**Product**
A floor-mounted six-axis arc welding robot arm for small and medium steel parts.

**Who needs it, and why**
- Job shops that weld brackets, frames and pipe stubs in mixed batches and can't find enough welders.
- Their fixtures are crowded. Torch cables that catch on clamps are the main cause of stops.

**Goals**
- Reach: 1.4 m from the waist axis to the wrist's centre.
- Load: 4 kg at the tool flange, torch included, centred up to 200 mm from the wrist's centre and 50 mm off the flange's axis.
- Speed: 210°/s on the three main axes, 420°/s on roll and bend, 600°/s on twist.
- Waist travel: ±170°.
- Repeatability: ±0.1 mm at the wire tip.
- Welding: 350 A at 80% duty, 1.2 mm wire at 20 m/min, from a standard 5 kg D200 spool.
- The torch cable wears out. It must be changeable on the robot without opening a gear room.

**Constraints**
- Mass: 190 kg at most, with feeder and full spool.
- Spatter, grinding dust, IP54.
- A full-speed strike on a main axis's end stop must not break the arm's structure.

**It must fit**
- Floor plates with four M16 anchors on a 320 mm square.
- Tools with six M4 screws on a 50 mm circle.
- Our cabinet: 200 V, six servo axes, 3.2 kW of motors in all, two size 10 B connectors.
- The customer's welding source and 6 mm gas hose.

**Volume and cost**
- 400 a year.
- Build cost: 9,000 euros at most, without cabinet and welding source.

**Our shop**
We mill, turn, grind, hob, saw, weld, laser-cut, bend, print and paint. Suppliers cast in sand, permanent moulds and dies, forge, extrude, mould and form plastics, harden, plate, and sell drives, bearings and cable.

**Design reasoning**

**What the arm has to hold**

The worst static case is the arm stretched out level. With estimated link masses, the shoulder carries 9.81 × (13 × 0.29 + 20 × 0.63 + 8 × 1.02 + 3 × 1.25 + 4 × 1.45) = about 335 N m. The elbow carries about 100 N m. The bend axis holds 4 × 9.81 × 0.2 = 7.8 N m, plus under 1 N m for the wrist itself. Each kilogram in the forearm costs the shoulder 10 N m, so the outer links must be light.

**Getting wire, gas and current to the torch**

1. **The torch cable runs through the forearm.** A cable slung outside is cheaper, but it sweeps the fixtures. Here it enters behind the elbow, passes axis 4 in a 30 mm bore, arches over the wrist and enters a hollow tool flange. This choice shapes everything beyond the elbow.

2. **The feeder sits behind the elbow, and the spool on the turret.** A feeder on the floor would have to push wire along the whole arm. A full spool at the elbow would add 4.75 × 9.81 × 0.63 = 29 N m to the shoulder. On the turret it adds none and still turns with the waist. A lined conduit joins the two. With 620° of bend and a friction of 0.1, the spool's 7 N grows to 21 N. The rolls press with 240 N and, at a friction of about 0.17 on both sides of the wire, grip with about 81 N.

3. **The welding current has its own lead.** 350 A at 80% duty is 313 A rms. Six loose 16 mm² cores carry 52 A each and bend more easily than one thick core. The lead is 20 mm across and the harness about 19 mm. Side by side they need 39 mm, so the guide tube in the waist has a 46 mm bore.

4. **Everything the live wire touches is insulated.** The spool hub and conduit fitting are acetal, the spool guard is polycarbonate, and laminate lies under the feeder and behind the torch mount.

**Links and drives**

5. **Link lengths are 160, 580, 150 and 650 mm.** The reach is 160 + 580 + √(150² + 650²) = 1,407 mm.

6. **No balancer and no parallel link.** Either would relieve the shoulder, but a 1,000 W motor on a 126:1 reducer already gives 409 N m against 335. Leaving them out also serves the cost aim.

7. **Motor and gearing per axis** (rated torque = motor × ratio × efficiency, or the gearing's limit):
   - Waist: 750 W, 119:1, 228 N m, with a 684 N m peak. At about 45 kg m² that reaches full speed in a quarter of a second.
   - Shoulder: 1,000 W, 126:1, 409 N m against 335.
   - Elbow: 500 W, 108:1, 179 N m against 100.
   - Roll: 400 W, 68.75:1, 39 N m against about 10.
   - Bend: 100 W, 62.5:1, 11 N m against 8.5.
   - Twist: 100 W, 40:1, 6 N m against 2.

   The fastest motor is the roll's, at 4,810 rpm of 5,000. The three main axes use cycloidal reducers, whose own bearings carry the next link. Roll and bend use hollow strain-wave units.

8. **The wrist motors lie in the forearm.** Behind the elbow they would need concentric shafts, just where the torch cable runs. In the forearm they drive by belts along one side, and the other side stays open for the cable.

9. **Axis 6 has gears, not a strain-wave unit.** The flange has a 40 mm bore for the cable and its plastic bush. Even the roll unit has only 36 mm, yet it is 147 mm across and weighs 3.1 kg. A bevel pair and a 78 mm ring gear fit the wrist. An eccentric sleeve closes the spur mesh, and shims set the bevels.

**Castings and stops**

10. **Iron below, aluminium above.** The base is cast iron and the turret ductile iron, where mass costs the shoulder nothing. From the lower arm outward the castings are A356. In iron, the lower arm alone would gain about 10 kg and cost the shoulder 30 N m.

11. **Sand casting for all eight.** At 400 a year patterns are cheap, and sand cores form the closed box of the lower arm, which a die's steel slides can't. Permanent moulds for every link would work against the cost aim. Sand asks for about 2° of draft and 3 mm of stock on milled faces.

12. **The waist stop is meant to bend.** At 210°/s the arm holds ½ × 45 × 3.67² = about 300 J. A soft 20 mm S355 pin bends fully at 20³/6 × 355 = 473 N m, so it must fold by about 300/473 = 0.63 rad. With its lever of about 53 mm, the force starts near 9 kN. If the motor still drives, its peak of 684 N m works against the pin's 8,900 × 0.207 = 1,840 N m about the waist, and the fold grows to about 0.63 × 1,840/(1,840 − 684) = 1.0 rad. Bent so far, the pin may slip off the base's lug; it must be made longer unless a layout of the bent pin shows that it holds. A hard pin would pass much more into the castings. Shoulder and elbow have tempered pins in polyurethane sleeves, and the elbow meets a buffer first at each end. Yet these buffers yield only about 4 mm and 1 mm before the pin strikes. About 6.5 kg m² holds 44 J there, which is 44/0.0045 = 10 kN on the pin's 4.5 mm sleeve, and a driving motor and the load add (538 + 100)/0.087 = 7 kN. What the arm can take here must be worked out too; a longer buffer stroke would lower the force. The shoulder has no buffer: with the masses above it turns about 30 kg m² and holds ½ × 30 × 3.67² = about 200 J, so even a 10 mm sleeve squeezed flat would leave a mean force of 200/0.010 = 20 kN on the aluminium arm. If the motor still drives, its peak of 1,030 N m and the arm's 335 N m add (1,030 + 335)/0.104 = 13 kN at the pin, 33 kN in all. It needs a buffer ahead of the pin at each end too. What the arm can take there has to be worked out first, and the stroke follows from it: at 20 kN only 7 kN would be left to stop the arm, over 200/7,000 = 0.029 m. So long a stroke may cost some shoulder travel, and a lower force asks for a longer one or for a pin further from the axis.

**How the pieces are made**

- Base, turret, lower arm, elbow housing, forearm tube, forearm, side cover, wrist housing: sand cast, machined, painted.
- Flat covers, brackets, motor plates, stop ring and stop dog: laser-cut, some bent or drilled, so they need no patterns or press tools.
- Shafts, pins, flange, guide tube and plastic bushes: turned. Gears are hobbed and hardened at the teeth.
- Spool guard: vacuum-formed.
- Bought: motors, reducers, belts, bevel gears, bearings, seals, feeder, shock sensor, clips, connectors.

**Harness route**

- Two sockets on the back of the base feed one harness. It rises through the waist, loops round the shoulder, runs inside the lower arm's box and loops to the elbow.
- It is clamped on both sides of each main joint and sleeved in silicone-coated glass cloth.
- The wrist motors' wires share the guide pipe with the torch cable, leave it by a window, and take the roll in a slack coil round it.

**Order of assembly**

1. Fit the waist reducer and guide tube to the turret, set it on the base, and screw it from below. Add the waist motor.
2. Fit the shoulder reducer and motor, then the lower arm.
3. Build the elbow on a bench with roll drive, feeder, elbow drive and stop dog. Screw it to the arm.
4. Fit the forearm tube and harness. Thread the wrist's wires through the guide pipe and press it home.
5. Build forearm and wrist on a bench: gears and their shims, then belts. Join them to the tube with eight M5 that lean 25°, so a straight driver reaches them.
6. Fit weld lead, socket plate, floor, covers, torch and spool stand.
7. Set the encoder zeros with gauge pins, and on axis 6 with a gauge plate.

For service, the torch cable comes free once its sensor leads are disconnected, the welding wire is drawn back, the sensor's hood is slid back, one set screw is loosened and one clamp screw is taken out. Its 19 mm ends pass the 30 mm pipe beside the 9 mm bundle of wires. The back-up cell is behind a hatch.

**Check against the brief**

The model below still has the shoulder stop without the change asked for in point 12, and its release waits for that.

- Reach: met, 1,407 mm.
- Load: met for holding torque on every axis; the shoulder has least to spare in proportion, 409 against 335 N m.
- Speeds: met by gearing, within 5,000 rpm.
- Waist travel: met; the stop is touched at about 170.8°.
- Repeatability: to be tested. Axis 6 alone may leave about 0.08 mm of play at the tip.
- Wire: speed met by gearing, 220 rpm × π × 29 mm = 20 m/min, from the D200 spool; steady feeding through the bent torch cable is to be tested.
- Current: lead sized for 313 A rms; heating to be tested.
- Snagging: to be tested; the arch over the wrist stays exposed, and the weld lead and wire conduit loop outside the arm. Their sweep past the fixtures has to be laid out first.
- Cable change without opening a gear room: met.
- Mass: met, 170 kg estimated.
- IP54: to be tested. Spatter: harness and weld lead are sleeved; the torch cable's arch, the sensor leads and most of the wire conduit are bare and need sleeves or spatter-proof jackets.
- Stop strikes: not met at the shoulder as drawn, with 20 kN or more on the arm, and 33 kN or more if the motor still drives. Not shown at the elbow. All three main axes are to be tested, the waist also with its motor driving, as its pin may then slip off the lug. The waist pin is changed after a hard one.
- Anchors, tool circle, connectors and hose: met, with 18 mm holes on 320 mm, six M4 on 50 mm, two size 10 B and a 6 mm fitting. Motors: met, 2.85 of 3.2 kW.
- Welding source: open; the buyer must say whether its cable fits the base's 70–95 socket and whether it supplies the feeder's 24 V.
- Cost: not costed; quotes have to be summed against the 9,000 euros before release. Sand castings, flat laser-cut parts and the missing balancer serve it.

Weak spots:
- The elbow's harness loop flexes as on about 22 mm, where 35 is usual; it needs a longer loop.
- The wrist wires' coil bends to about 13 mm, where 20 is usual; it needs more turns or thinner wires.
- The torch cable is twisted by axes 4 and 6 together, and has little bend to spare; its maker has to confirm both.
- An axis must be mastered again after its reducer is changed.

The cable points stay open. Their figures are estimates, and a life test of the changed runs must settle them.

design.py (build123d, millimetres) builds the pieces and their assembly, and ends with product, the parts list, where each made piece names the folder of its shop programs. Its other words: bodies: what moves as one, the first standing still; joins: how the copies of a body hold; joints: a tree, each at 0 in the pose drawn; couples: gears, screws, belts and cables; cables: drawn only; order: each copy with the way it comes from, and how far; show: about six seconds of the product at work; stands: false if it is held, hung or bolted down; mounted: what a wall, door or bench holds; yearly: how many are made in a year; spec: the ratings, loads, sizes and flows of such a product; drives: what moves each axis; tools: tool points with their payload; unit: two parts of one bought reducer or screw; harnesses: wires and cables with their ends, holds and runs, cut to length. Part 1 of 6:

FILE: design.py
"""Six-axis arc welding robot with a through-arm torch cable: 1.4 m reach, 4 kg payload."""
import math
from bisect import bisect
from collections import namedtuple
from contextlib import contextmanager
from functools import cache
from itertools import accumulate

from build123d import *


# In every link's frame x points back, y to the lower arm's side and z up. These turn a feature's z to face that way.
FAR, NEAR = Plane((0, 0, 0), (-1, 0, 0), (0, 1, 0)).location, Plane((0, 0, 0), (1, 0, 0), (0, -1, 0)).location
BACK, FRONT = Plane((0, 0, 0), (0, 1, 0), (1, 0, 0)).location, Plane((0, 0, 0), (0, -1, 0), (-1, 0, 0)).location
DOWN = Rot(180, 0, 0)
UPRIGHT = Plane((0, 0, 0), (0, 0, 1), (0, 1, 0))  # lofts along z, with rows (z, x0, x1, y0, y1, fullness, parting)
FORWARD = Plane((0, 0, 0), (-1, 0, 0), (0, 1, 0))  # lofts along -x, with rows (-x, z0, z1, y0, y1, fullness, parting)
STANDING = (Align.CENTER, Align.CENTER, Align.MIN)
HANGING = (Align.CENTER, Align.CENTER, Align.MAX)

Screws = namedtuple("Screws", "face spots m grip length")  # a screwed joint: the heads stand grip above the face
Holes = namedtuple("Holes", "face spots d depth kind")  # kind: drill, ream, tap or sink
Seat = namedtuple("Seat", "floor d height fit chamfered", defaults=[False, True])  # a round machined face or bore; fit: H7
Pocket = namedtuple("Pocket", "floor w h r height")
Slot = namedtuple("Slot", "floor w h height")  # as wide as its cutter, and h long
Flat = namedtuple("Flat", "floor w h height")  # an open face
Round = namedtuple("Round", "start outer inner edge", defaults=[(), 0.4])  # steps (d, up to z) or tapers (d, d, up to z)
Thread = namedtuple("Thread", "male d pitch z0 z1")
Fold = namedtuple("Fold", "at toward angle")  # a bend line through at; what lies toward that side folds up
Gear = namedtuple("Gear", "module teeth shift backlash")  # backlash: what comes off each tooth
Servo = namedtuple("Servo", "watts torque amps grams frame stator brake encoder flange pilot pcd m shaft reach")
Cycloid = namedtuple("Cycloid", "size ratio torque grams od length body front back pcd n m out out_pcd out_m bore")
Pulley = namedtuple("Pulley", "teeth belt bore hub hub_length flanges")  # a single flange is on the hub's side
Clip = namedtuple("Clip", "d width band liner m hole screw run arc grams")  # a rubber-lined P-clip
Belt = namedtuple("Belt", "teeth width driven driver")
Plug = namedtuple("Plug", "width length height nose contacts volts amps")
Stop = namedtuple("Stop", "d seat sleeve length")  # a pressed pin: its depth in the casting, and its sleeve's outside and length
Spring = namedtuple("Spring", "wire outer coils free fitted")
Pin = namedtuple("Pin", "d length flat nose step o_ring")  # a cable's power pin; its flat, and the step to its nose, count from the shoulder


def circle(pcd, n, start=0):
    return [(pcd / 2 * math.cos(a), pcd / 2 * math.sin(a)) for a in (math.radians(start + 360 * k / n) for k in range(n))]


def corners(w, h):
    return [(w / 2, h / 2), (-w / 2, h / 2), (-w / 2, -h / 2), (w / 2, -h / 2)]


def centres(belt):
    """The distance between the pulleys at which this belt is tight."""
    free = BELT_PITCH * (belt.teeth - (belt.driven + belt.driver) / 2)
    return (free + math.sqrt(free**2 - 2 * (BELT_PITCH * (belt.driven - belt.driver) / math.pi) ** 2)) / 4


# ---------------------------------------------------------------- standards
PITCH = {2.5: 0.45, 3: 0.5, 4: 0.7, 5: 0.8, 6: 1, 8: 1.25, 10: 1.5, 12: 1.75}
CLEARANCE = {2.5: 2.9, 3: 3.4, 4: 4.5, 5: 5.5, 6: 6.6, 8: 9, 10: 11}
HEAD = {2.5: (4.5, 2), 3: (5.5, 2.5), 4: (7, 3), 5: (8.5, 4), 6: (10, 5), 8: (13, 6), 10: (16, 8)}  # ISO 4762: head, key
KEY = {8: (2, 1), 14: (5, 2.3), 16: (5, 2.3), 17: (3, 1.4), 19: (6, 2.8)}  # DIN 6885 by shaft: width, depth in the hub; 17 is hollow
BELT_PITCH, BELT_LINE, BELT_GROOVE, BELT_DEPTH = 3, 0.38, 2.1, 1.3  # HTD 3M
STOCK, REAM_STOCK, DRAFT, LEAD_IN, SINK_PILOT = 3, 0.2, 2, 0.5, 1.5
BACKLASH, SPUR_BACKLASH, BEVEL_BACKLASH = 0.06, 0.01, 0.015  # ahead of a reducer; and on axis 6, where an eccentric and shims set the meshes
PILOT_PLAY = 0.06  # an h7 spigot in an H7 bore
BEND_RATIO, BEND_K = 1.25, 0.43  # inner radius of sheet bends in thicknesses; neutral layer
O_CORD, O_WIDE, O_DEEP = 1.5, 2, 1.2

# ---------------------------------------------------------------- axes and pose
SHOULDER_FORWARD, SHOULDER_HEIGHT = 160, 430
ARM_LENGTH, ELBOW_OFFSET, FOREARM_LENGTH, FLANGE_REACH = 580, 150, 650, 90
LEAN, RISE, BEND = 59, 24, 95  # lower arm back from upright, forearm above level, torch down from straight
SHOULDER = Pos(-SHOULDER_FORWARD, 0, SHOULDER_HEIGHT)
ARM = SHOULDER * Rot(0, LEAN, 0)
FORE = ARM * Pos(0, 0, ARM_LENGTH) * Rot(0, RISE - LEAN, 0) * Pos(0, 0, ELBOW_OFFSET)
WRIST = FORE * Pos(-FOREARM_LENGTH, 0, 0) * Rot(0, 90 - BEND, 0)
ELBOW, ARM_END = Pos(0, 0, -ELBOW_OFFSET), Pos(0, 0, ARM_LENGTH)  # axis 3 in the forearm's frame and in the lower arm's
ELBOW_LIMITS = (-75, 140)
# Mastering: a gauge pin passes a reamed hole in each link of a joint when the waist is ahead, the lower arm upright,
# elbow and roll at these angles and the wrist straight. On axis 6 the pin stands in a gauge plate on the flange's dowels.
ELBOW_ZERO, ROLL_ZERO, ZERO_PIN, ROLL_ZERO_PIN, DOWEL = -30, 30, 8, 6, 4

# ---------------------------------------------------------------- motors and reducers
WAIST_MOTOR = Servo(750, 2.39, 4.4, 3100, 80, 78, 36, 26, 8, 70, 90, 6, 16, 40)
SHOULDER_MOTOR = Servo(1000, 3.82, 6.0, 6200, 100, 112, 44, 34, 11, 95, 115, 8, 19, 38)
ELBOW_MOTOR = Servo(500, 1.91, 3.2, 2900, 80, 73, 36, 26, 8, 70, 90, 6, 16, 38)
ROLL_MOTOR = Servo(400, 1.27, 2.6, 1600, 60, 62, 28, 24, 7, 50, 70, 5, 14, 30)
WRIST_MOTOR = Servo(100, 0.32, 0.9, 600, 40, 52, 25, 18, 5, 30, 46, 4, 8, 25)
WAIST_GEAR = Cycloid(50, 32.54, 490, 14600, 222, 68, 182, 24, 48, 204, 8, 8, 150, 120, 10, 62)
SHOULDER_GEAR = Cycloid(42, 126, 412, 6300, 159, 65, 132, 22, 42, 147, 16, 6, 118, 84, 10, 33)
ELBOW_GEAR = Cycloid(25, 108, 245, 3800, 133, 62, 108, 21, 40, 123, 16, 5, 94, 66, 8, 33)
MOTOR_COLLAR, MOTOR_PILOT, SOCKET_RISE = 6, 3, 3
PLUGS = {"Motor": Plug(20, 30, 15, 24, 6, 250, 20), "Encoder": Plug(16, 24, 12, 21, 7, 30, 1), "Feeder": Plug(18, 27, 12, 21, 9, 60, 7)}
INPUT_HUB, INPUT_NOSE, INPUT_SEAL = 30, 18, (30, 47, 7)  # lip seals and bearings: bore, outside, width
SMALL_BEARING, BEND_BEARING, CENTRE_BEARING, FLANGE_BEARING = (6, 13, 5), (17, 26, 5), (60, 78, 10), (50, 65, 7)
SMALL_SEAT = SMALL_BEARING[1] + 0.04  # room for retaining compound
TUBE_SEAL, FLANGE_SEAL = (50, 65, 8), (60, 72, 7)
BUFFER_D, BUFFER_H, BUFFER_STUD = 25, 22, 10
MAIN_STOP, ELBOW_STOP, STOP_COLLAR, STOP_PRESS, SLEEVE_STRETCH = Stop(20, 27, 40, 26), Stop(16, 26, 25, 22), 2, 0.05, 0.5
WAIST_STOP = Stop(20, 40, 40, 64)  # of soft steel: a strike at speed bends it, and it is then changed
HUB_O_RING, TUBE_O_RING, PORT_O_RING, SCREW_SEAL = 40, 59, 11, (5.2, 9, 1)
DRAIN_M, DRAIN_WAY, DRAIN_SEAL = 10, 8, (10.2, 16, 1.5)  # grease goes in on a reducer's motor side, and comes out on its output side
BUSH_PRESS, BUSH_PLAY = 0.1, 0.3  # plastic bushes: pressed, and running
MAIN_CLIP = Clip(18, 15, 1, 1.8, 6, 6.4, 17, 7.85, 296, (12.4, 2.5))
WELD_CLIP = Clip(20, 12, 0.8, 1.5, 5, 5.3, 17, 7.96, 299, (7.9, 2.1))  # grips the sleeved weld cable; long legs let the screw's head pass the loop
BRANCH_CLIP = Clip(12, 12, 0.8, 1.5, 5, 5.3, 13.5, 5.93, 289, (5.9, 1.3))
DECK_CLIP = Clip(8, 12, 0.8, 1.5, 5, 5.3, 12.5, 4.7, 281, (4.9, 0.9))

# ---------------------------------------------------------------- base
BASE_R, BASE_H, BASE_WALL, FOOT_H, FOOT_R, ANCHORS, ANCHOR_HOLE = 147, 156, 17, 26, 32, 320, 18
SHELF_LOW, SHELF_TOP, SHELF_HOLE = 90, 112, 88
BOX_BACK, BOX_SIDE, BOX_TOP, BOX_WALL, PLATE, SOCKET_PLATE_T = 250, 88, 150, 13, 3, 4
SOCKET_WINDOW, SOCKET_PLATE, HATCH_WINDOW, HATCH = (132, 102), (164, 134), (72, 64), (94, 88)
SOCKET_PLATE_SCREWS = Screws(Pos(BOX_BACK, 0, 76) * BACK, corners(148, 118) + [(74, 0), (-74, 0)], 5, SOCKET_PLATE_T, 12)
HATCH_SCREWS = Screws(Pos(190, -BOX_SIDE, 96) * NEAR, corners(82, 76), 4, PLATE, 8)
PANEL = SOCKET_PLATE_SCREWS.face * Pos(0, 0, SOCKET_PLATE_T)
PANEL_SOCKETS, PANEL_CUTOUT, PANEL_HOLES = [(-14, -32), (-14, 32)], (65, 35), corners(83, 32)  # size 10 B housings; their hoods are 57 across the levers
GAS_INLET_AT, GAS_INLET_D = (54, 0), 12
WELD_SOCKET_AT, WELD_SOCKET_D, WELD_SOCKET_FLATS, WELD_SOCKET_NUT = (51, -32), 20, 18, 8  # two flats take the plug's locking torque
WELD_SOCKET = PANEL * Pos(*WELD_SOCKET_AT)
BOARD, BOARD_T, BOARD_HOLES, STANDOFF_H = (64, 56), 1.6, corners(54, 46), 10
CELL_AT, CELL_PEGS = (0, 7), 16.95  # holder for a 17 x 34 cell
EARTH_STUD = Pos(BASE_R + 1, -45, 112) * BACK
WAIST_LUG_R, WAIST_LUG_FOOT, WAIST_LUG_FLARE, WAIST_LUG_TOP = 15, 28, 30, 190
WAIST_LUG, WAIST_ZERO = Pos(212, 0, WAIST_LUG_TOP), circle(264, 1, 245)
EYE_BOLT_D = 12  # thread, major diameter
EYE_BOLT_PITCH = 1.75  # thread pitch
EYE_BOLT_L = 20.5  # thread length below the collar
EYE_BOLT_COLLAR = 30  # collar diameter
EYE_BOLT_E = 10  # collar height
EYE_BOLT_OUTER = 54  # ring, outer diameter
EYE_BOLT_INNER = 30  # ring, inner diameter
EYE_BOLT_H = 53  # from the seat to the ring's top
EYE_BOLTS = Holes(Pos(0, 0, FOOT_H - 2), corners(260, 260), EYE_BOLT_D, FOOT_H - 2, "tap")  # DIN 580
EYE_THREAD = Thread(True, EYE_BOLT_D, EYE_BOLT_PITCH, -EYE_BOLT_L, 0)
BASE_CLIP, BASE_WELD_CLIP = (Pos(96, y, 58) * DOWN * Rot(0, 0, 90) for y in (0, 48))
FLOOR_D, FLOOR_T, FLOOR_RECESS = 282, 2, 7
FLOOR_SCREWS = Screws(Pos(0, 0, FLOOR_RECESS) * DOWN, circle(272, 6, 30), 4, FLOOR_T, 8)
WAIST_OUTLET = Pos(-10, -55, SHELF_TOP)  # under the reducer's grease port
WAIST_DRAIN = Pos(WAIST_OUTLET.position.X, 6 - BASE_R, (SHELF_LOW + SHELF_TOP) / 2) * NEAR

# ---------------------------------------------------------------- waist
WAIST_AT = Pos(0, 0, SHELF_TOP) * DOWN
TABLE_R, TABLE_LOW, DECK, SIDE_PAD = 156, SHELF_TOP + WAIST_GEAR.back, 228, 158
CENTRE_WHEEL, WAIST_PINION, WHEEL_LOW, WHEEL_WIDTH = Gear(1.25, 110, 0, BACKLASH), Gear(1.25, 30, 0, BACKLASH), 188, 12
WAIST_MOTOR_AT = Pos(CENTRE_WHEEL.module * (CENTRE_WHEEL.teeth + WAIST_PINION.teeth) / 2, 0, DECK)
PINION_WIDTH, PINION_LENGTH = 14, 35
PINION_BLANK = Round(0, [(WAIST_PINION.module * (WAIST_PINION.teeth + 2), PINION_WIDTH), (INPUT_HUB, PINION_LENGTH)], [(WAIST_MOTOR.shaft, PINION_LENGTH)])
CENTRE_BEARING_TOP, TUBE_SEAL_TOP = 213, 223
# The bushes snap over the guide tube's ends, and leave its whole bore to the harness and the weld lead.
GUIDE_D, GUIDE_BORE, GUIDE_FLANGE, BUSH_SKIRT, BUSH_MOUTH = TUBE_SEAL[0], 46, 4, 7, 6
BUSH_SEAT, TUBE_BARB, TUBE_CATCH, BARB_PLAY = GUIDE_D - BUSH_PRESS, GUIDE_D - 0.8, -4, 0.2
GUIDE_LOW, GUIDE_TOP, GUIDE_O_RING = -GUIDE_FLANGE - BUSH_SKIRT - 1, DECK - SHELF_TOP + BUSH_SKIRT + 2, 3
BARB_GROOVE = (TUBE_BARB - BARB_PLAY, BUSH_SKIRT, -TUBE_CATCH - BARB_PLAY)  # its diameter, and its walls from each end of the tube
GUIDE_TUBE = Round(GUIDE_LOW, [(GUIDE_D, GUIDE_LOW + BARB_GROOVE[2]), (BARB_GROOVE[0], GUIDE_LOW + BARB_GROOVE[1]), (GUIDE_D, -GUIDE_FLANGE), (84, 0),
                               (WAIST_GEAR.bore - 0.1, GUIDE_O_RING), (WAIST_GEAR.bore - 2 * O_DEEP, GUIDE_O_RING + O_WIDE), (WAIST_GEAR.bore - 0.1, 9),
                               (GUIDE_D, GUIDE_TOP - BARB_GROOVE[1]), (BARB_GROOVE[0], GUIDE_TOP - BARB_GROOVE[2]), (GUIDE_D, GUIDE_TOP)],
                   [(GUIDE_BORE, GUIDE_TOP)], 0.6)
GUIDE_TUBE_SCREWS = Screws(WAIST_AT, circle(74, 4, 45), 4, GUIDE_FLANGE, 10)
TUBE_MOUTHS = [Pos(0, 0, GUIDE_LOW) * DOWN, Pos(0, 0, GUIDE_TOP)]
TUBE_BUSH = Round(-BUSH_SKIRT, [(54, BUSH_MOUTH)], [(GUIDE_D + 0.4, TUBE_BARB, TUBE_CATCH - 1), (TUBE_BARB, TUBE_CATCH), (BUSH_SEAT, 0), (GUIDE_BORE, 1),
                                                    (GUIDE_BORE, 48, 4), (48, 52, BUSH_MOUTH)])
WAIST_OUTPUT_SCREWS = Screws(WAIST_AT, circle(WAIST_GEAR.out_pcd, 9), 10, SHELF_TOP - SHELF_LOW, 40)

# ---------------------------------------------------------------- turret and shoulder
TABLE = [(0, TABLE_LOW - 6), (TABLE_R, TABLE_LOW - 6), (TABLE_R, 174), (148, 180), (143, 220), (0, DECK)]
TOWER = [(186, -140, -24, -88, 68, 2.2, 0), (225, -149, -38, -76, 60, 2.4, 0), (275, -168, -58, -44, 42, 3.2, 0),
         (335, -204, -70, -26, 31, 4, 0), (390, -230, -79, -21, 28, 5, 0), (430, -236, -85, -19, 26, 5, 0)]
TOWER_ROOM = [(236, -136, -16, -50, 38, 2.6, 0), (280, -154, -32, -26, 25, 3, 0), (334, -184, -50, -12, 16, 3.5, 0)]
SHOULDER_BOSS, MOTOR_FACE, ARM_FACE, OUTPUT_FACE = 83, -25, 72, 75
STOP_LUG_R, STOP_LUG_TOP, SHOULDER_STOP_R, SHOULDER_ZERO = 14, 68, 104, 125
SHOULDER_LUGS = [(110, 130), (165, 185)]  # from and to, in degrees back from upright
WAIST_STOP_AT, WAIST_STOP_BOSS = Pos(2 - TABLE_R, 0, 180) * FRONT, 18
SIDE_HOLES, SIDE_PAD_Z = corners(52, 22), 188
STAND_T, STAND_FACE = 5, -246
STAND_SCREWS = Screws(Pos(0, -SIDE_PAD, SIDE_PAD_Z) * NEAR, SIDE_HOLES, 8, STAND_T, 20)
SHELF_SCREWS = Screws(Pos(0, SIDE_PAD, SIDE_PAD_Z) * FAR, SIDE_HOLES, 6, 6, 16)
HARNESS_SHELF = 284
TURRET_CLIPS = [Pos(0, 70, HARNESS_SHELF) * Rot(0, 0, 190), Pos(-76, 130, HARNESS_SHELF) * Rot(0, 0, -100)]
CLIP_LAND = Pocket(Pos(31, 0, DECK), 52, 176, 11, 5)
TABLE_HOLES = Holes(Pos(0, 0, TABLE_LOW - 6) * DOWN, circle(256, 4, 45), 8, 80, "drill")  # tooling holes
DECK_CLIPS = [Pos(34, 62, DECK) * Rot(0, 0, 180), Pos(26, -66, DECK) * Rot(0, 0, -25)]
WAIST_FILL = Pos(-8, -58, DECK - 5)
SHELF_CONDUIT_CLIP, SHELF_WELD_CLIP = (Pos(x, SIDE_PAD + SHELF_SCREWS.grip, z) * FAR * Rot(0, 0, -90) for x, z in ((10, 228), (-44, 252)))
WAIST_WELD_CLIP = Pos(36, 72, HARNESS_SHELF) * Rot(0, 0, 172)

# ---------------------------------------------------------------- lower arm
ARM_PARTING = 90
ARM_ROWS = [(s, -w, w, y0, y1, n, ARM_PARTING) for s, w, y0, y1, n in [
    (-80, 80, 76, 106, 6), (45, 72, 76, 108, 6), (110, 55, 75, 124, 5.5), (185, 47, 72, 149, 5.5), (240, 46, 69, 152, 5.5),
    (360, 45, 69, 152, 5.5), (415, 45, 71, 149, 5.5), (490, 46, 74, 122, 5.5), (545, 53, 76, 105, 6), (636, 56, 76, 103, 6)]]
ARM_ROOM = [(s, -w, w, y0, y1, 5, ARM_PARTING + 10)
            for s, w, y0, y1 in [(162, 39, 83, 133), (195, 38, 81, 139), (240, 37, 78, 141), (360, 36, 78, 141), (405, 36, 80, 139),
                                 (434, 36, 82, 134)]]
ARM_GROOVES, GROOVE_W, GROOVE_FLOOR = [(62, 185), (411, 535)], 52, 107  # they lead the harness into the closed box between them
ARM_HUBS = [(Pos(), SHOULDER_GEAR, 72, 18, 35), (ARM_END, ELBOW_GEAR, 53, 15, 30)]  # place, reducer, radius, floor, screw length
ARM_CLIPS = [Pos(7, GROOVE_FLOOR - 2, s) * FAR for s in (140, 456)]
ARM_LAND = 149
ARM_CONDUIT_CLIP, ARM_WELD_CLIP = Pos(7, ARM_LAND, 300) * FAR, Pos(-18, ARM_LAND, 230) * FAR * Rot(0, 0, 172)
ARM_STOPS = [(Pos(0, ARM_FACE, SHOULDER_STOP_R) * NEAR, MAIN_STOP), (Pos(-25, ARM_FACE, 497) * NEAR, ELBOW_STOP)]
ARM_ZEROS = [Rot(0, SHOULDER_ZERO, 0) * Pos(0, ARM_FACE, SHOULDER_STOP_R) * NEAR, Pos(8, ARM_FACE, 496) * NEAR]
ARM_PADS = [Pos(-49, ARM_PARTING, 487) * FRONT, Pos(54, ARM_PARTING, 540) * BACK]
ARM_DRAINS = Holes(Pos(0, GROOVE_FLOOR, 0) * FAR, [(-16, 84), (16, 84), (-14, 516)], 8, 36, "drill")  # they also take the fixture's screws
ARM_PLUG = Pos(8, ARM_FACE - 2, 450) * NEAR

# ---------------------------------------------------------------- elbow housing and roll
ROLL_BELT, ROLL_MOTOR_ANGLE = Belt(114, 9, 66, 48), 35
ROLL_MOTOR_SPOT = circle(2 * centres(ROLL_BELT), 1, ROLL_MOTOR_ANGLE)[0]
CASE_FRONT, CASE_BACK, CASE_R, BULGE_R, CASE_WALL, CASE_RIM, CASE_COVER_T = -165, -62, 80, 50, 8, 14, 12
ELBOW_BOSS, STOP_RING_T = 71, 12
PAD_ANGLES, PIN_ANGLES = (-76, 140.5), (-78.5, 141.5)  # the elbow meets a buffer, and then the stop pin
DOG_SCREWS = Screws(Pos(-99, 80, -74) * FAR, [(-19, 0), (19, 0)], 8, 20, 35)
CASE_COVER_SCREWS = Screws(Pos(CASE_BACK, 0, 0) * BACK, [circle(146, 1, a)[0] for a in (100, 145, 190, 235, 305, 336)] + [circle(254, 1, ROLL_MOTOR_ANGLE)[0]],
                           5, 6, 16)
CASE_PAD = Screws(Pos(-118, -CASE_R, 20) * NEAR, [(-20, 0), (20, 0)], 6, 0, 6)
CASE_PLUGS = [Pos(-72, -CASE_R, 4) * NEAR, Pos(-111, -18, -97) * NEAR, Pos(-90, -18, -121) * NEAR]  # screws that close spare threads
ELBOW_CLIP, ELBOW_WELD_CLIP = Pos(-76, 112, -42) * FAR, Pos(-96, 134, 49) * FAR
COVER_BORE, BELT_WINDOW, WINDOW_D = 40, (45, -3), 16
PIPE_D, PIPE_BORE, PIPE_LENGTH, PIPE_SEAT = 34, 30, 336, 9  # the guide pipe stands still, from the cover to the forearm's head
PIPE_AT, PIPE_WINDOW = Pos(CASE_BACK + PIPE_SEAT, 0, 0) * FRONT, Slot(Pos(0, -12, 164) * NEAR, 12, 30, 6)  # for the wrist motors' wires
COVER_BUSH = Round(-3, [(39.4, 41.2, -1), (41.2, 0), (COVER_BORE + BUSH_PRESS, CASE_COVER_T), (43, 20)],
                   [(PIPE_D + 1, PIPE_D - BUSH_PRESS, -1), (PIPE_D - BUSH_PRESS, PIPE_SEAT), (PIPE_BORE, 13), (PIPE_BORE, 32.5, 17), (32.5, 40, 20)])
ROLL_AT = Pos(CASE_FRONT, 0, 0) * FRONT
ROLL_OD, ROLL_FLANGE, ROLL_BODY, ROLL_DEPTH, ROLL_OUT, ROLL_OUT_D, ROLL_IN, ROLL_IN_D, ROLL_SHAFT, ROLL_BORE = 147, 11, 115, 32.5, 25, 97, 39.5, 54, 44, 36
WAVE_RATIO = 50
ROLL_CASE_SCREWS = Screws(ROLL_AT, circle(132, 12, 15), 5, ROLL_FLANGE, 20)
ROLL_PLUG = Pos(CASE_FRONT - ROLL_FLANGE / 2, 0.5 - ROLL_OD / 2, 0) * NEAR
TUBE_AT = ROLL_AT * Pos(0, 0, ROLL_OUT)
ROLL_OUTPUT_SCREWS = Screws(TUBE_AT, circle(72, 12), 5, 12, 20)
ROLL_PULLEY_SCREWS = Screws(Pos(CASE_FRONT + ROLL_IN, 0, 0) * BACK, circle(45, 6), 4, 5, 10)
ROLL_TEETH = (51.5, 61)
ROLL_PULLEY = Round(-3, [(59, ROLL_TEETH[0] - 2), (68, ROLL_TEETH[0]), (ROLL_BELT.driven * BELT_PITCH / math.pi - 2 * BELT_LINE, ROLL_TEETH[1])],
                    [(ROLL_IN_D, 0), (37, 5), (53, ROLL_TEETH[1])], 0.3)
ROLL_MOTOR_PULLEY = Pulley(ROLL_BELT.driver, 9, ROLL_MOTOR.shaft, 26, 7.5, 1)
ROLL_PLATE, ROLL_PLATE_T, BELT_SLACKEN, BELT_TAKE_UP = (64, 88), 6, 4, 1.5  # a motor slides in to take its belt, and out to tighten it
ROLL_PLATE_SCREWS = Screws(CASE_COVER_SCREWS.face * Pos(*ROLL_MOTOR_SPOT, CASE_COVER_T) * Rot(0, 0, ROLL_MOTOR_ANGLE), corners(24, 73), 5, ROLL_PLATE_T, 14)
TUBE_LENGTH, TUBE_D, TUBE_BORE, TUBE_RING, HEAD_R, HEAD_PILOT = 163, 104, 84, 118, 62, 90
HEAD_PCD, HEAD_LEAN, HEAD_GRIP = 106, 25, 10  # the head's screws lean outward, so that a straight driver passes the ring and the elbow housing
COLLAR = [TUBE_LENGTH - HEAD_GRIP / math.cos(math.radians(HEAD_LEAN)) + (d - HEAD_PCD) / 2 * math.tan(math.radians(HEAD_LEAN)) for d in (TUBE_D, 2 * HEAD_R)]
WEB_BORE, MOUTH_BORE, MOUTH_STEP = 38, 86, 145
FOREARM_TUBE = Round(-3, [(TUBE_RING, 28), (TUBE_D, COLLAR[0]), (TUBE_D, 2 * HEAD_R, COLLAR[1]), (2 * HEAD_R, TUBE_LENGTH), (HEAD_PILOT - PILOT_PLAY, TUBE_LENGTH + 4)],
                     [(ROLL_OUT_D, 0), (WEB_BORE, ROLL_OUTPUT_SCREWS.grip), (TUBE_BORE, MOUTH_STEP), (MOUTH_BORE, TUBE_LENGTH + 4)], 0.8)
PIPE_BUSH = Round(-ROLL_OUTPUT_SCREWS.grip, [(WEB_BORE + BUSH_PRESS, 0), (43, 2)], [(PIPE_D + BUSH_PLAY, 0), (PIPE_D + BUSH_PLAY, 37, 2)])
PLUG_PLATE_AT, PLUG_PLATE_T, PLUG_PCD = TUBE_AT * Pos(0, 0, MOUTH_STEP), 2, 57
SCREW_TAB, TIE_TAB, TAB_W = (41.5, 26), (31, 52), 12  # off the axis, and back from the plate
PLUG_PLATE_SCREWS = Screws(PLUG_PLATE_AT * Pos(-SCREW_TAB[0], 0, -16) * FRONT, [(0, 5), (0, -5)], 3, TUBE_D / 2 - SCREW_TAB[0], 14)
WRIST_PLUGS = {"motor 5": ("Mini-Fit", -76), "encoder 5": ("Micro-Fit", -25), "motor 6": ("Mini-Fit", 76), "encoder 6": ("Micro-Fit", 25)}  # degrees up from y
PLUG_CUTOUTS = {"Mini-Fit": (12.4, 20.8), "Micro-Fit": (9.6, 15.6)}  # for the 8-way housings with panel ears
MARK_BLOCK, MARK_AT = (34, 20, 86), Pos(0, 0, 11) * FAR  # width, thickness, top; its screw's axis on the tube
MARK_DOWEL, MARK_HOLE = MARK_AT * Pos(-11, 0, 58), [(-11, 78.5)]
TUBE_PLUG = Rot(0, 0, -40) * Pos(TUBE_RING / 2, 0, 21) * BACK

# ---------------------------------------------------------------- forearm
HEAD_BACK, HEAD_FRONT, HEAD_FLOOR, CABLE_EXIT = CASE_FRONT - ROLL_OUT - TUBE_LENGTH, -398, -386, 44
HEAD_FACE = Pos(HEAD_BACK, 0, 0) * BACK
HEAD_SCREWS = [Screws(HEAD_FACE * Rot(0, 0, 45 * k + 22.5) * Pos(HEAD_PCD / 2, 0, 0) * Rot(0, HEAD_LEAN, 0), [(0, 0)], 5, HEAD_GRIP, 20) for k in range(8)]
EXIT_BORE, EXIT_LENGTH = 42, HEAD_FLOOR - HEAD_FRONT
EXIT_BUSH = Round(-6, [(48, 0), (EXIT_BORE + BUSH_PRESS, EXIT_LENGTH)],
                  [(38, PIPE_D + BUSH_PLAY, -3), (PIPE_D + BUSH_PLAY, 4), (PIPE_BORE, 6), (PIPE_BORE, 32.5, 9), (32.5, 39, EXIT_LENGTH)])
HEAD_DOWEL = circle(114, 1, -90)
HEAD_PLUGS = [Rot(a, 0, 0) * Pos(-371, HEAD_R, 0) * FAR for a in (135, 228)]
BELT_SLOPE = 13
SLOPE = Pos(-FOREARM_LENGTH, 0, 0) * Rot(0, -BELT_SLOPE, 0)  # x runs from axis 5 up to the wrist motors
BEND_BELT, TWIST_BELT = Belt(164, 6, 30, 24), Belt(198, 6, 40, 16)
BEND_BELT_Y, TWIST_BELT_Y, WRIST_MOTOR_FACE = 103, 113, 84
BEND_PULLEY, BEND_MOTOR_PULLEY = Pulley(BEND_BELT.driven, 6, 17, 20, 2.5, 0), Pulley(BEND_BELT.driver, 6, 8, 16, 6, 2)
TWIST_PULLEY, TWIST_MOTOR_PULLEY = Pulley(TWIST_BELT.driven, 6, 6, 12, 6, 0), Pulley(TWIST_BELT.driver, 6, 8, 16, 12, 2)
BELT_CASE = [(0, 0, 38), (274, -30, 18), (274, 30, 18)]
CASE_INNER, CASE_JOINT, SIDE_COVER_H, SIDE_COVER_WALL = 71, 98, 35, 4
HUMP_AT, HUMP, HUMP_END, MOTOR_ROOM = 230, (114, 62), -21, (100, 50)
WEB = [(358, -46, 50, -14, 56, 2.4, 22), (380, -49, 62, 2, 88, 2.8, 40), (420, -31, 64, 17, 95, 3.5, 56), (465, -19, 58, 21, 95, 3.5, 60),
       (515, -4, 54, 52, 94, 3, 77), (575, -4, 38, 72, 92, 2.5, 83)]
PLUG_ROOM, PLUG_ROOM_Y = [(-456, 0), (-420, -11), (-372, -11), (-372, 48), (-456, 30)], (28, 58)
SIDE_COVER_SCREWS = Screws(SLOPE * Pos(0, CASE_JOINT, 0) * FAR, [(-u, s * v) for u, v in ((44, 34), (160, 38), (287, 22)) for s in (1, -1)], 4, 7, 16)
MOTOR_PLATE, MOTOR_PLATE_T = (44, 72), 5
MOTOR_PLATE_SCREWS = [Screws(SLOPE * Pos(centres(b), WRIST_MOTOR_FACE, 0) * FAR, corners(22, 60), 4, MOTOR_PLATE_T, 12) for b in (BEND_BELT, TWIST_BELT)]
LEAD_GROOVES = [Slot(SLOPE * Pos(centres(b), PLUG_ROOM_Y[1] - 2, -29) * FAR, 12, 24, CASE_JOINT + 4 - PLUG_ROOM_Y[1])
                for b in (BEND_BELT, TWIST_BELT)]  # a motor's leads pass down here as it goes in
FOREARM_PLUG = SLOPE * Pos(66, CASE_INNER + 4, -14) * NEAR
BEND_OD, BEND_OUT_Y, BEND_OUT_D, BEND_LENGTH, BEND_SHAFT, BEND_SHAFT_END = 62, 65, 46, 26, 17, 42.5
BEND_OUT_LENGTH, BEND_SHOULDER, BEND_RELIEF = 14, 20, 23  # the shoulders for the inner and the outer rings of the input's bearings
BEND_CASE_SCREWS = Screws(SLOPE * Pos(0, BEND_OUT_Y + BEND_LENGTH, 0) * FAR, circle(53, 10), 3, 4, 10)

# ---------------------------------------------------------------- wrist
RING_R, RING_TOP, RING_LOW, SEAL_COVER_T, CHEEK_R, CHEEK_IN, CHEEK_OUT, GEAR_ROOM = 45, -42, -69, 10, 28, 34, 67, 42
RING_OUTLINE = [(0, 0, RING_R), (22, 58, 8), (-22, 58, 8), (0, 0, RING_R), (-32.5, -32.5, 5), (0, 0, RING_R), (32.5, -32.5, 5)]
RING_WHEEL, RING_PINION, RING_TEETH = Gear(0.8, 96, -0.3, SPUR_BACKLASH), Gear(0.8, 12, 0.3, SPUR_BACKLASH), (-67, -59)
PINION_Y = RING_WHEEL.module * (RING_WHEEL.teeth + RING_PINION.teeth) / 2
BEVEL_MODULE, BEVEL_TEETH, BEVEL_FACE, BEVEL_HUB, BEVEL_BACK = 1, (15, 30), 5, 6, 21  # back: from the apex to the bearing
BEND_OUTPUT_SCREWS = Screws(Pos(0, BEND_OUT_Y, 0) * NEAR, circle(34, 8, 22.5), 3, 5, 10)
SEAL_COVER_SCREWS = Screws(Pos(0, 0, RING_LOW) * DOWN, [(32.5, 32.5), (-32.5, 32.5), (21, -55), (-21, -55)], 3, 6, 12)
RING_PLUG = Pos(0, -43.5, -51) * NEAR
RETAINER, RETAINER_SCREWS = (61, 84, 25), Screws(Pos(0, 0, RING_TOP), [circle(75, 1, a)[0] for a in (20, -55, -125, 160)], 3, PLATE, 8)
CAP_SCREWS = Screws(Pos(0, CHEEK_IN, 0) * NEAR, circle(49, 4, 45), 3, 3, 8)
GEAR_CAP = Round(-2, [(GEAR_ROOM - 0.1, 0), (2 * CHEEK_R, 3), (41, 10)], [(37, 7.5)], 0.5)
FLANGE_BORE, FLANGE_TOP, BUSH_CATCH = 40, -35, -85
BEARINGS_LOW, BEARING_NIP = RING_TOP - 2 * FLANGE_BEARING[2], 0.3  # the outer rings stand proud, so that the retainer clamps them
BEND_ZERO, TWIST_ZERO = 42, [(30, -38)]  # the gauge pins' holes
HOLLOW_FLANGE = Round(-FLANGE_REACH, [(FLANGE_SEAL[0], RING_TEETH[0]), (RING_WHEEL.module * (RING_WHEEL.teeth + 2 + 2 * RING_WHEEL.shift), RING_TEETH[1]),
                                      (54, BEARINGS_LOW), (FLANGE_BEARING[0], RING_TOP - 0.5), (46, RING_TOP + 1.5), (48, FLANGE_TOP)],
                      [(FLANGE_BORE + 2, BUSH_CATCH), (FLANGE_BORE, FLANGE_TOP)])
CABLE_BUSH = Round(1 - FLANGE_REACH, [(39.4, 41.2, BUSH_CATCH - 1), (41.2, BUSH_CATCH), (FLANGE_BORE - 0.1, FLANGE_TOP), (46, FLANGE_TOP + 3)],
                   [(36, FLANGE_TOP - 1), (36, 41, FLANGE_TOP + 3)])
FLANGE_THREAD = Thread(True, 48, 1, RING_TOP + 1.5, FLANGE_TOP)
FLANGE_NUT, NUT_THREAD, NUT_PINS = Round(0, [(54, 1), (59, 7)], [(48, 7)]), Thread(False, 48, 1, 0, 7), Holes(Pos(0, 0, 7), circle(53.5, 2), 2.5, 3, "drill")
# The sleeve's outside is eccentric: turning it closes the spur mesh, and the shim under its collar sets the bevel wheel's depth.
SLEEVE_BORE, SLEEVE_D, SLEEVE_THROW, SLEEVE_SHIM, SLEEVE_FLOOR = 16, 15.98, 0.2, 0.2, BEARINGS_LOW - 2
SLEEVE_AT = Pos(SLEEVE_THROW, PINION_Y, SLEEVE_FLOOR) * DOWN
PINION_SLEEVE = Round(-62, [(22, SLEEVE_FLOOR - SLEEVE_SHIM), (16.44, -BEVEL_BACK)], [(13, -53), (11, -BEVEL_BACK - 5), (13, -BEVEL_BACK)], 0.3)
# The collar is cut back past its middle: it clears the ring gear however the sleeve is set, and has two faces for a key.
SLEEVE_FLAT = Flat(Pos(0, -5, SLEEVE_FLOOR) * DOWN, 24, 14, 5)
SLEEVE_CLAMP = Screws(SLEEVE_AT, [(0, -13.2)], 3, 4.8, 12)
PINION_SHAFT = Round(-68, [(RING_PINION.module * (RING_PINION.teeth + 2 + 2 * RING_PINION.shift), -59), (7.8, -58), (6, -8)], (), 0.3)
TWIST_SHAFT = Round(0, [(6, 70)], (), 0.3)
CROSS_PIN, BEVEL_PIN, SHIM, TWIST_SHAFT_Y = (2, 10), 17.5, 1, 54.5
PINION_PIN = Holes(Pos(3, 0, -BEVEL_PIN) * BACK, [(0, 0)], CROSS_PIN[0], 7, "drill")
TWIST_PINS = Holes(Pos(3, 0, -TWIST_SHAFT_Y) * BACK, [(0, PINION_Y + BEVEL_PIN), (0, TWIST_BELT_Y + 7.5)], CROSS_PIN[0], 7, "drill")
SLEEVE_LOCK = Pos(SLEEVE_THROW, CHEEK_OUT, -44) * FAR

# ---------------------------------------------------------------- torch
TOOL_FACE = Pos(0, 0, -FLANGE_REACH) * DOWN  # z runs out along axis 6
TOOL_SCREWS = Screws(TOOL_FACE, circle(50, 6, 30), 4, 10, 16)
TOOL_DOWELS, TOOL_DOWEL = circle(50, 3, 180)[1:], (DOWEL - 0.02, 14)  # bonded into the flange; they clock the mount, and insulate
SCREW_BUSH = Round(-8, [(5.5, 0), (7.6, 1)], [(4.1, 1)], 0.1)  # keeps the welding current off the screws and the wrist
INSULATOR = Round(-9, [(76, 4)], [(60.1, 0), (FLANGE_BORE, 4)], 0.6)
MOUNT_END = 76
TORCH_MOUNT = Round(2, [(FLANGE_BORE - 0.1, 4), (60, 9), (38, 16), (42, MOUNT_END)], [(30, MOUNT_END)])
MOUNT_WINDOW, LEAD_HOLE = Pocket(Pos(-3, 22, 40) * NEAR, 20, 42, 7, 44), Pos(21, 0, 38) * BACK
SENSOR_SCREWS = Screws(TOOL_FACE * Pos(0, 0, MOUNT_END), circle(36, 4, 45), 3, 14, 20)
SENSOR = Round(-3, [(29.9, 0), (45, 14), (29, 66)], [(25, 66)])
SENSOR_SLEEVE = Round(-9, [(25, 66)], [(22, 66)], 0.2)
NECK_SEAT, NECK_O_RING, NECK_KEY, COLLET = 40, 44, 52, (78, 92)  # along the sensor
# Each end of the torch cable is a plain pin with an O-ring, keyed by a flat and clamped. Both are slim enough to pass the guide pipe beside the wires.
# The O-ring sits on a thinner nose, so that it passes the clamp's slit and screw hole without touching them.
END_PIN, PLUG_PIN, PIN_PLAY, CABLE_GRIP = Pin(13, 36, 25, 11, 29.5, 8.5), Pin(14, 24, 5.5, 12, 16, 9.5), 0.04, 19
POWER_TUBE = Round(-3, [(22, 84), (22, 18.5, COLLET[1])],
                   [(END_PIN.d + 1.5, END_PIN.d, -1), (END_PIN.d, END_PIN.step + 0.3), (END_PIN.nose + 1, END_PIN.nose, END_PIN.step + 2),
                    (END_PIN.nose, END_PIN.length + 0.5), (8, NECK_SEAT - 2), (16, NECK_O_RING), (16 + 2 * O_DEEP, NECK_O_RING + O_WIDE), (16, COLLET[1])], 0.2)
COLLET_NUT = Round(66, [(26, 96)], [(22, 84), (22, 18.5, COLLET[1]), (18.5, 96)])
HOOD = Round(18, [(40, 24), (46, 32), (43, 36), (46, 44), (43, 48), (46, 58), (46, 36, 66)], [(28, 23), (36, 58), (28, 66)], 1)
NECK_D, NECK_WALL, NECK_START, NECK_IN, NECK_R, NECK_ANGLE, NECK_OUT = 16, 3.5, MOUNT_END + NECK_SEAT, 64, 100, 40, 32
NECK_AT = TOOL_FACE * Pos(0, 0, NECK_START)
NECK_TAP, NECK_SLEEVE, LINER_D, LINER_BORE = 14, 1, 3.8, 1.8
NECK_DIMPLE = Holes(Pos(-NECK_D / 2, 0, NECK_KEY - NECK_SEAT) * FRONT, [(0, 0)], 4, 2.2, "sink")  # a cone-point screw clocks the neck here
NECK_END = Pos(NECK_R, 0, NECK_IN) * Rot(0, NECK_ANGLE, 0) * Pos(-NECK_R, 0, NECK_OUT)
TIP_SEAT = 34
TIP_BODY = Round(-12, [(10, -2), (8.4, 0), (15, 3), (10.4, 5), (12, 14), (10.6, TIP_SEAT)], [(5, 26), (6, TIP_SEAT)], 0.3)
TIP_BODY_THREADS = [Thread(True, 10, 1, -12, -2), Thread(True, 12, 1, 5, 14), Thread(False, 6, 1, 26, TIP_SEAT)]
TIP_BODY_FLATS, TIP_FLATS = ([Flat(Pos(0, 0, z) * side * Pos(0, 0, across / 2), 12, 7, 2) for side in (FAR, NEAR)] for z, across in ((24, 9), (6, 7)))
GAS_PORTS = Holes(Pos(5.3, 0, 18) * BACK, [(0, 0)], 2, 11, "drill")
CONTACT_TIP, TIP_THREAD = Round(-6, [(6, 0), (8, 15), (8, 5, 22)], [(1.4, 22)], 0.3), Thread(True, 6, 1, -6, 0)  # the trade's M6 x 28 tip
NOZZLE_BUSH = Round(0, [(22, 4), (16.4, 6), (18, 13)], [(12, 13)], 0.3)
BUSH_THREADS = [Thread(False, 12, 1, 0, 13), Thread(True, 18, 1, 6, 13)]
NOZZLE, NOZZLE_THREAD = Round(0, [(22, 36), (22, 18, 52)], [(18, 9), (17, 12), (15, 52)], 0.3), Thread(False, 18, 1, 0, 9)
WIRE_TIP = 71  # 15 mm of wire beyond the contact tip
PIN_NOSE, PIN_FLAT = 1.5, 1.1  # ahead of the O-ring's groove; the flat's depth
END_GROOVE, PLUG_GROOVE = END_PIN.length - PIN_NOSE - O_WIDE, PIN_NOSE - PLUG_PIN.length
CABLE_END = Round(-57, [(16, -3), (END_PIN.d - PIN_PLAY, END_PIN.step), (END_PIN.nose - 2 * PIN_PLAY, END_GROOVE),
                        (END_PIN.nose - 2 * O_DEEP, END_GROOVE + O_WIDE), (END_PIN.nose - 2 * PIN_PLAY, END_PIN.length)], [(5, END_PIN.length)], 0.3)
CABLE_JACKET = Round(-57, [(CABLE_GRIP, -3)], [(16, -3)])
CABLE_PLUG = Round(-PLUG_PIN.length, [(PLUG_PIN.nose - 2 * PIN_PLAY, PLUG_GROOVE), (PLUG_PIN.nose - 2 * O_DEEP, PLUG_GROOVE + O_WIDE),
                                      (PLUG_PIN.nose - 2 * PIN_PLAY, -PLUG_PIN.step), (PLUG_PIN.d - PIN_PLAY, 0), (CABLE_GRIP, 16)], [(5, 16)], 0.3)
END_FLAT = Flat(Pos(PIN_FLAT - END_PIN.d / 2, 0, END_PIN.flat) * FRONT, END_PIN.d, 6.2, 2)
PLUG_FLAT = Flat(Pos(0, PIN_FLAT - PLUG_PIN.d / 2, -PLUG_PIN.flat) * NEAR, PLUG_PIN.d, 4.4, 2)
TORCH_CABLE_D = 16

# ---------------------------------------------------------------- wire feeder
WIRE_LINE, FEEDER_SHELF, BRACKET_T, BRACKET_SIDE, BRACKET_END, FEEDER_FRONT = 5, -57, 5, 62, 168, 10
FEEDER_SEAT = FEEDER_SHELF + 3

BRACKET_SCREWS = Screws(CASE_COVER_SCREWS.face * Pos(0, 0, CASE_COVER_T), [(-34, -2), (-8, 38), (-40, -34), (30, -34)], 6, BRACKET_T, 14)
FEEDER_BOLTS = Screws(Pos(88, -36, FEEDER_SEAT) * DOWN, [(-70, 0), (70, 0)], 10, 10, 20)
FEED_PINION, FEED_WHEEL, FEED_TEETH, WIRE_D = Gear(0.6, 20, 0, BACKLASH), Gear(0.6, 50, 0, BACKLASH), (0.5, 5.5), 1.2
FEED_FACE, FEED_X, FEED_SPAN, FEED_RISE, FEED_AXLE = -8, 83, 21, 15.1, (6, 16)  # the rolls stand off the pinion and off the wire
ROLL_BUSH = (FEED_AXLE[0] + 0.03, 8, 0.5, FEED_AXLE[1] - 0.5)
LOWER_ROLLS, UPPER_ROLLS = ([Pos(FEED_X + s * FEED_SPAN, FEED_FACE, WIRE_LINE + rise) * FAR for s in (-1, 1)] for rise in (-FEED_RISE, FEED_RISE))
ROCKER_PIVOT, ARM_HINGE = Pos(FEED_X, FEED_FACE, WIRE_LINE + FEED_RISE) * FAR, Pos(122, FEED_FACE, 55.5) * FAR
FEED_KNOBS, PRESSURE_SPRING = [Pos(x, -16, 50) for x in (38, 150)], Spring(1.6, 11, 5, 23, 16)  # 113 N, which is 240 N on the wire
FEED_GEARBOX, FEED_MOTOR_AT = Pos(FEED_X, -24, WIRE_LINE - FEED_RISE) * NEAR, Pos(62, -52, 22) * Rot(0, 9, 0) * FRONT
GEARBOX_SCREWS = Screws(Pos(FEED_GEARBOX.position) * FAR, [(0, -14), (14, -22), (-14, -22)], 5, 16, 25)
FEED_PINION_AT = GEARBOX_SCREWS.face * Pos(0, 0, GEARBOX_SCREWS.grip)
GUARD_SCREWS = Screws(Pos(164, -5, FEEDER_SEAT + 12) * DOWN, [(0, 13), (0, -13)], 4, 7, 16)
FEED_MOTOR_SCREWS = Screws(FEED_MOTOR_AT * Pos(0, 0, 44), circle(34, 2, 45), 3, 8, 16)
POWER_BLOCK_SCREWS = Screws(Pos(20, FEED_FACE, 34) * FAR, [(0, 8), (0, -8)], 5, 8, 16)
ROLL_COVER_SCREWS = Screws(Pos(FEED_X, FEED_FACE, -33) * FAR, [(39, 0), (-39, 0)], 4, 22, 30)
STRAIGHTENER_SCREWS = Screws(Pos(163.5, -15, 20), [(0, 21), (0, -21)], 4, 26, 35)
FEED_KNOB_STUD, AXLE_THREAD = Thread(True, 5, 0.8, -8, 6), Thread(True, 5, 0.8, -9.5, -2.4)
FEED_SOCKET = Pos(30, -27, -22) * NEAR * Rot(0, 0, 180)
WELD_STUD, LUG_T, LUG_LENGTH, LUG_BARREL, LUG_RISE = Pos(22, 10, 74) * BACK * Rot(0, 0, -40), 4, 50, 17, 9
CLAMP_FRONT, CLAMP_SLIT, CLAMP_SIDE, JACKET_T = FEEDER_FRONT - 12, 1.2, 10, 2
CLAMP_SCREW = Screws(Pos(CLAMP_FRONT + PLUG_PIN.flat, -CLAMP_SLIT / 2, WIRE_LINE - 8.5) * FAR, [(0, 0)], 5, CLAMP_SIDE + CLAMP_SLIT / 2, 20)  # it crosses the pin's flat
SHAFT_SLEEVE = Round(-55.5, [(13, -6)], [(0, -53.5), (10, -6)], 0.2)
VALVE_SCREWS = Screws(Pos(72, -BRACKET_SIDE, -112) * FAR, [(-9, 0), (9, 0)], 4, BRACKET_T, 10)
BRACKET_PLUG = Pos(62, -BRACKET_SIDE, -80) * NEAR  # a screw that closes a spare thread
FEEDER_CLIPS = [Pos(-10, y, FEEDER_SHELF) * Rot(0, 0, 180) for y in (50, -40)]

# ---------------------------------------------------------------- wire spool
SPOOL_X, SPOOL_Z, SPOOL_D, SPOOL_W, SPOOL_BORE, SPOOL_RIBS = -16, 450, 200, 55, 50.5, 24  # D200 to ISO 544
GUARD_R, GUARD_H, GUARD_T, GUARD_BEND, GUARD_DRAFT = 126, 28, 1.7, 12, 5
SPOOL_AT = Pos(SPOOL_X, STAND_FACE - GUARD_T, SPOOL_Z) * NEAR
GUARD_AT = SPOOL_AT * Pos(0, 0, -GUARD_T)
SPINDLE_SCREWS = Screws(GUARD_AT * DOWN, circle(44, 4, 45), 5, STAND_T, 12)
GUARD_WASHER = (4.3, 12, 1)
SPOOL_GUARD_SCREWS = Screws(GUARD_AT, circle(132, 3, 30), 4, GUARD_T + GUARD_WASHER[2], 8)
SPOOL_SEAT, BRAKE_FLOOR, HUB_END, BRAKE_STUD, BRAKE_FLAT = 12.5, 52, 76, 14, 5.5
SPINDLE = Round(-GUARD_T, [(60, 7), (19.8, BRAKE_FLOOR + 1), (BRAKE_STUD, 62), (7.6, 65), (10, 89)])
SPINDLE_THREAD, SPINDLE_FLAT = Thread(True, 10, 1.5, 65, 89), Flat(Pos(BRAKE_FLAT, 0, BRAKE_FLOOR + 5.8) * BACK, 16, 9.6, 3)
SPOOL_HUB = Round(7, [(112, SPOOL_SEAT), (50, 64), (45, 67), (48, HUB_END)], [(20, BRAKE_FLOOR), (32, HUB_END)])
BRAKE_WASHER, BRAKE_SPRING = (20.5, 30, 2), Spring(1.4, 18, 4, 33, 21)  # 26 N, which drags 0.35 N m: 4 to 7 N on the wire
DRIVE_PIN, SPOOL_BARREL = Pos(44.5, 0, SPOOL_SEAT), 105  # a screw's head of 10 mm stands in the ISO 544 driving hole
HUB_THREAD, SPOOL_NUT_THREAD = Thread(True, 48, 1.5, 67, HUB_END), Thread(False, 48, 1.5, 0, 8)
SPOOL_NUT, SPOOL_LOCK = Round(0, [(84, 8)], [(48, 8)], 0.8), circle(64, 1, -68)
BRAKE_KNOB, KNOB_THREAD = Round(0, [(28, 11)], [(10, 11)], 0.8), Thread(False, 10, 1.5, 0, 11)
KNOB_LOCK = Holes(Pos(14, 0, 5.5) * BACK, [(0, 0)], 4, 9.5, "tap")
INLET_ANGLE = 25
HOLDER_SCREWS = Screws(Pos(150, STAND_FACE, 474) * NEAR * Rot(0, 0, INLET_ANGLE), [(0, 14), (-10, -14)], 5, PLATE, 8)
CONDUIT_INLET = HOLDER_SCREWS.face * Pos(30, -20, 42) * BACK
FITTING_END, FERRULE_SOCKET, FERRULE_DEPTH = 20, 8.1, 16
CONDUIT_MOUTH = CONDUIT_INLET * Pos(0, 0, FITTING_END)
CONDUIT_FITTING = Round(-13, [(10, -3), (7.6, 0), (17, FITTING_END)], [(3, FITTING_END - FERRULE_DEPTH), (FERRULE_SOCKET, FITTING_END)])
FITTING_THREAD, FERRULE_LOCK = Thread(True, 10, 1.5, -13, -3), Pos(0, 3.3, -6) * FAR  # a set screw's tip in the ferrule's groove
FERRULE = Round(0.5 - FERRULE_DEPTH, [(8, -8.2), (6.6, -3.8), (8, 0), (13, 10)], [(3, 10)], 0.3)


# ================================================================ sculpted bodies
def section(x, y0, y1, z0, z1, n, mid, slope, side):
    """The outline across X at x: y0 to y1 wide at height mid, z0 to z1 high. n: 2 an ellipse, 3 full, 6 nearly square; (above, below) if they differ. Both halves lean in from mid by slope, the draft."""
    y, half, edges = (y0 + y1) / 2, (y1 - y0) / 2, []
    for high, power in zip((z1 - mid, z0 - mid), n if isinstance(n, tuple) else (n, n)):
        if abs(high) < 1e-6:
            edges.append(Edge.make_line((x, y1, mid), (x, y0, mid)))
            continue
        lean = min(slope * abs(high), 0.6 * half)
        turns = [k * math.pi / 400 for k in range(401)]
        rise = [abs(math.sin(t)) ** (2 / power) if 0 < k < 400 else 0 for k, t in enumerate(turns)]
        fine = [Vector(x, y + (half - lean * r) * math.copysign(abs(math.cos(t)) ** (2 / power), math.cos(t)), mid + high * r) for t, r in zip(turns, rise)]
        run = [0, *accumulate((b - a).length for a, b in zip(fine, fine[1:]))]
        spots = [(bisect(run, s := run[-1] * k / 12) - 1, s) for k in range(1, 12)]
        points = [fine[0], *(fine[i] + (fine[i + 1] - fine[i]) * ((s - run[i]) / (run[i + 1] - run[i])) for i, s in spots), fine[-1]]
        ways = [Vector(0, -lean, way * high).normalized() * (run[-1] / 12) for way in (1, -1)]
        edges.append(Edge.make_spline(points, ways, parameters=list(range(13)), scale=False))
    return Wire([edges[side < 0], Edge.make_line((x, y0, mid), (x, y1, mid))] if side else edges)


def rounded(s, depth, how):
    """Rows that close the end s over depth: a "dome", a barrel about "y" or "z" (which narrows at its tip, for draft), or "flat" with an edge of that radius."""
    x, y0, y1, z0, z1, n, mid = s
    y, out = (y0 + y1) / 2, []
    for f in (0.12, 0.2, 0.3, 0.4, 0.5, 0.6, 0.7, 0.8, 0.87, 0.93, 0.97, 0.99, 1):
        fy, fz = {"dome": (f, f), "y": (1, f), "z": (f, 1 - (1 - f) ** 4 * 1.3), "flat": (1, 1)}[how]
        edge = abs(depth) * (1 - f) * (how == "flat")
        out.append((x + depth * (1 - math.sqrt(1 - f * f)), y + (y0 - y) * fy + edge, y + (y1 - y) * fy - edge, mid + (z0 - mid) * fz + edge,
                    mid + (z1 - mid) * fz - edge, n, mid))
    return out
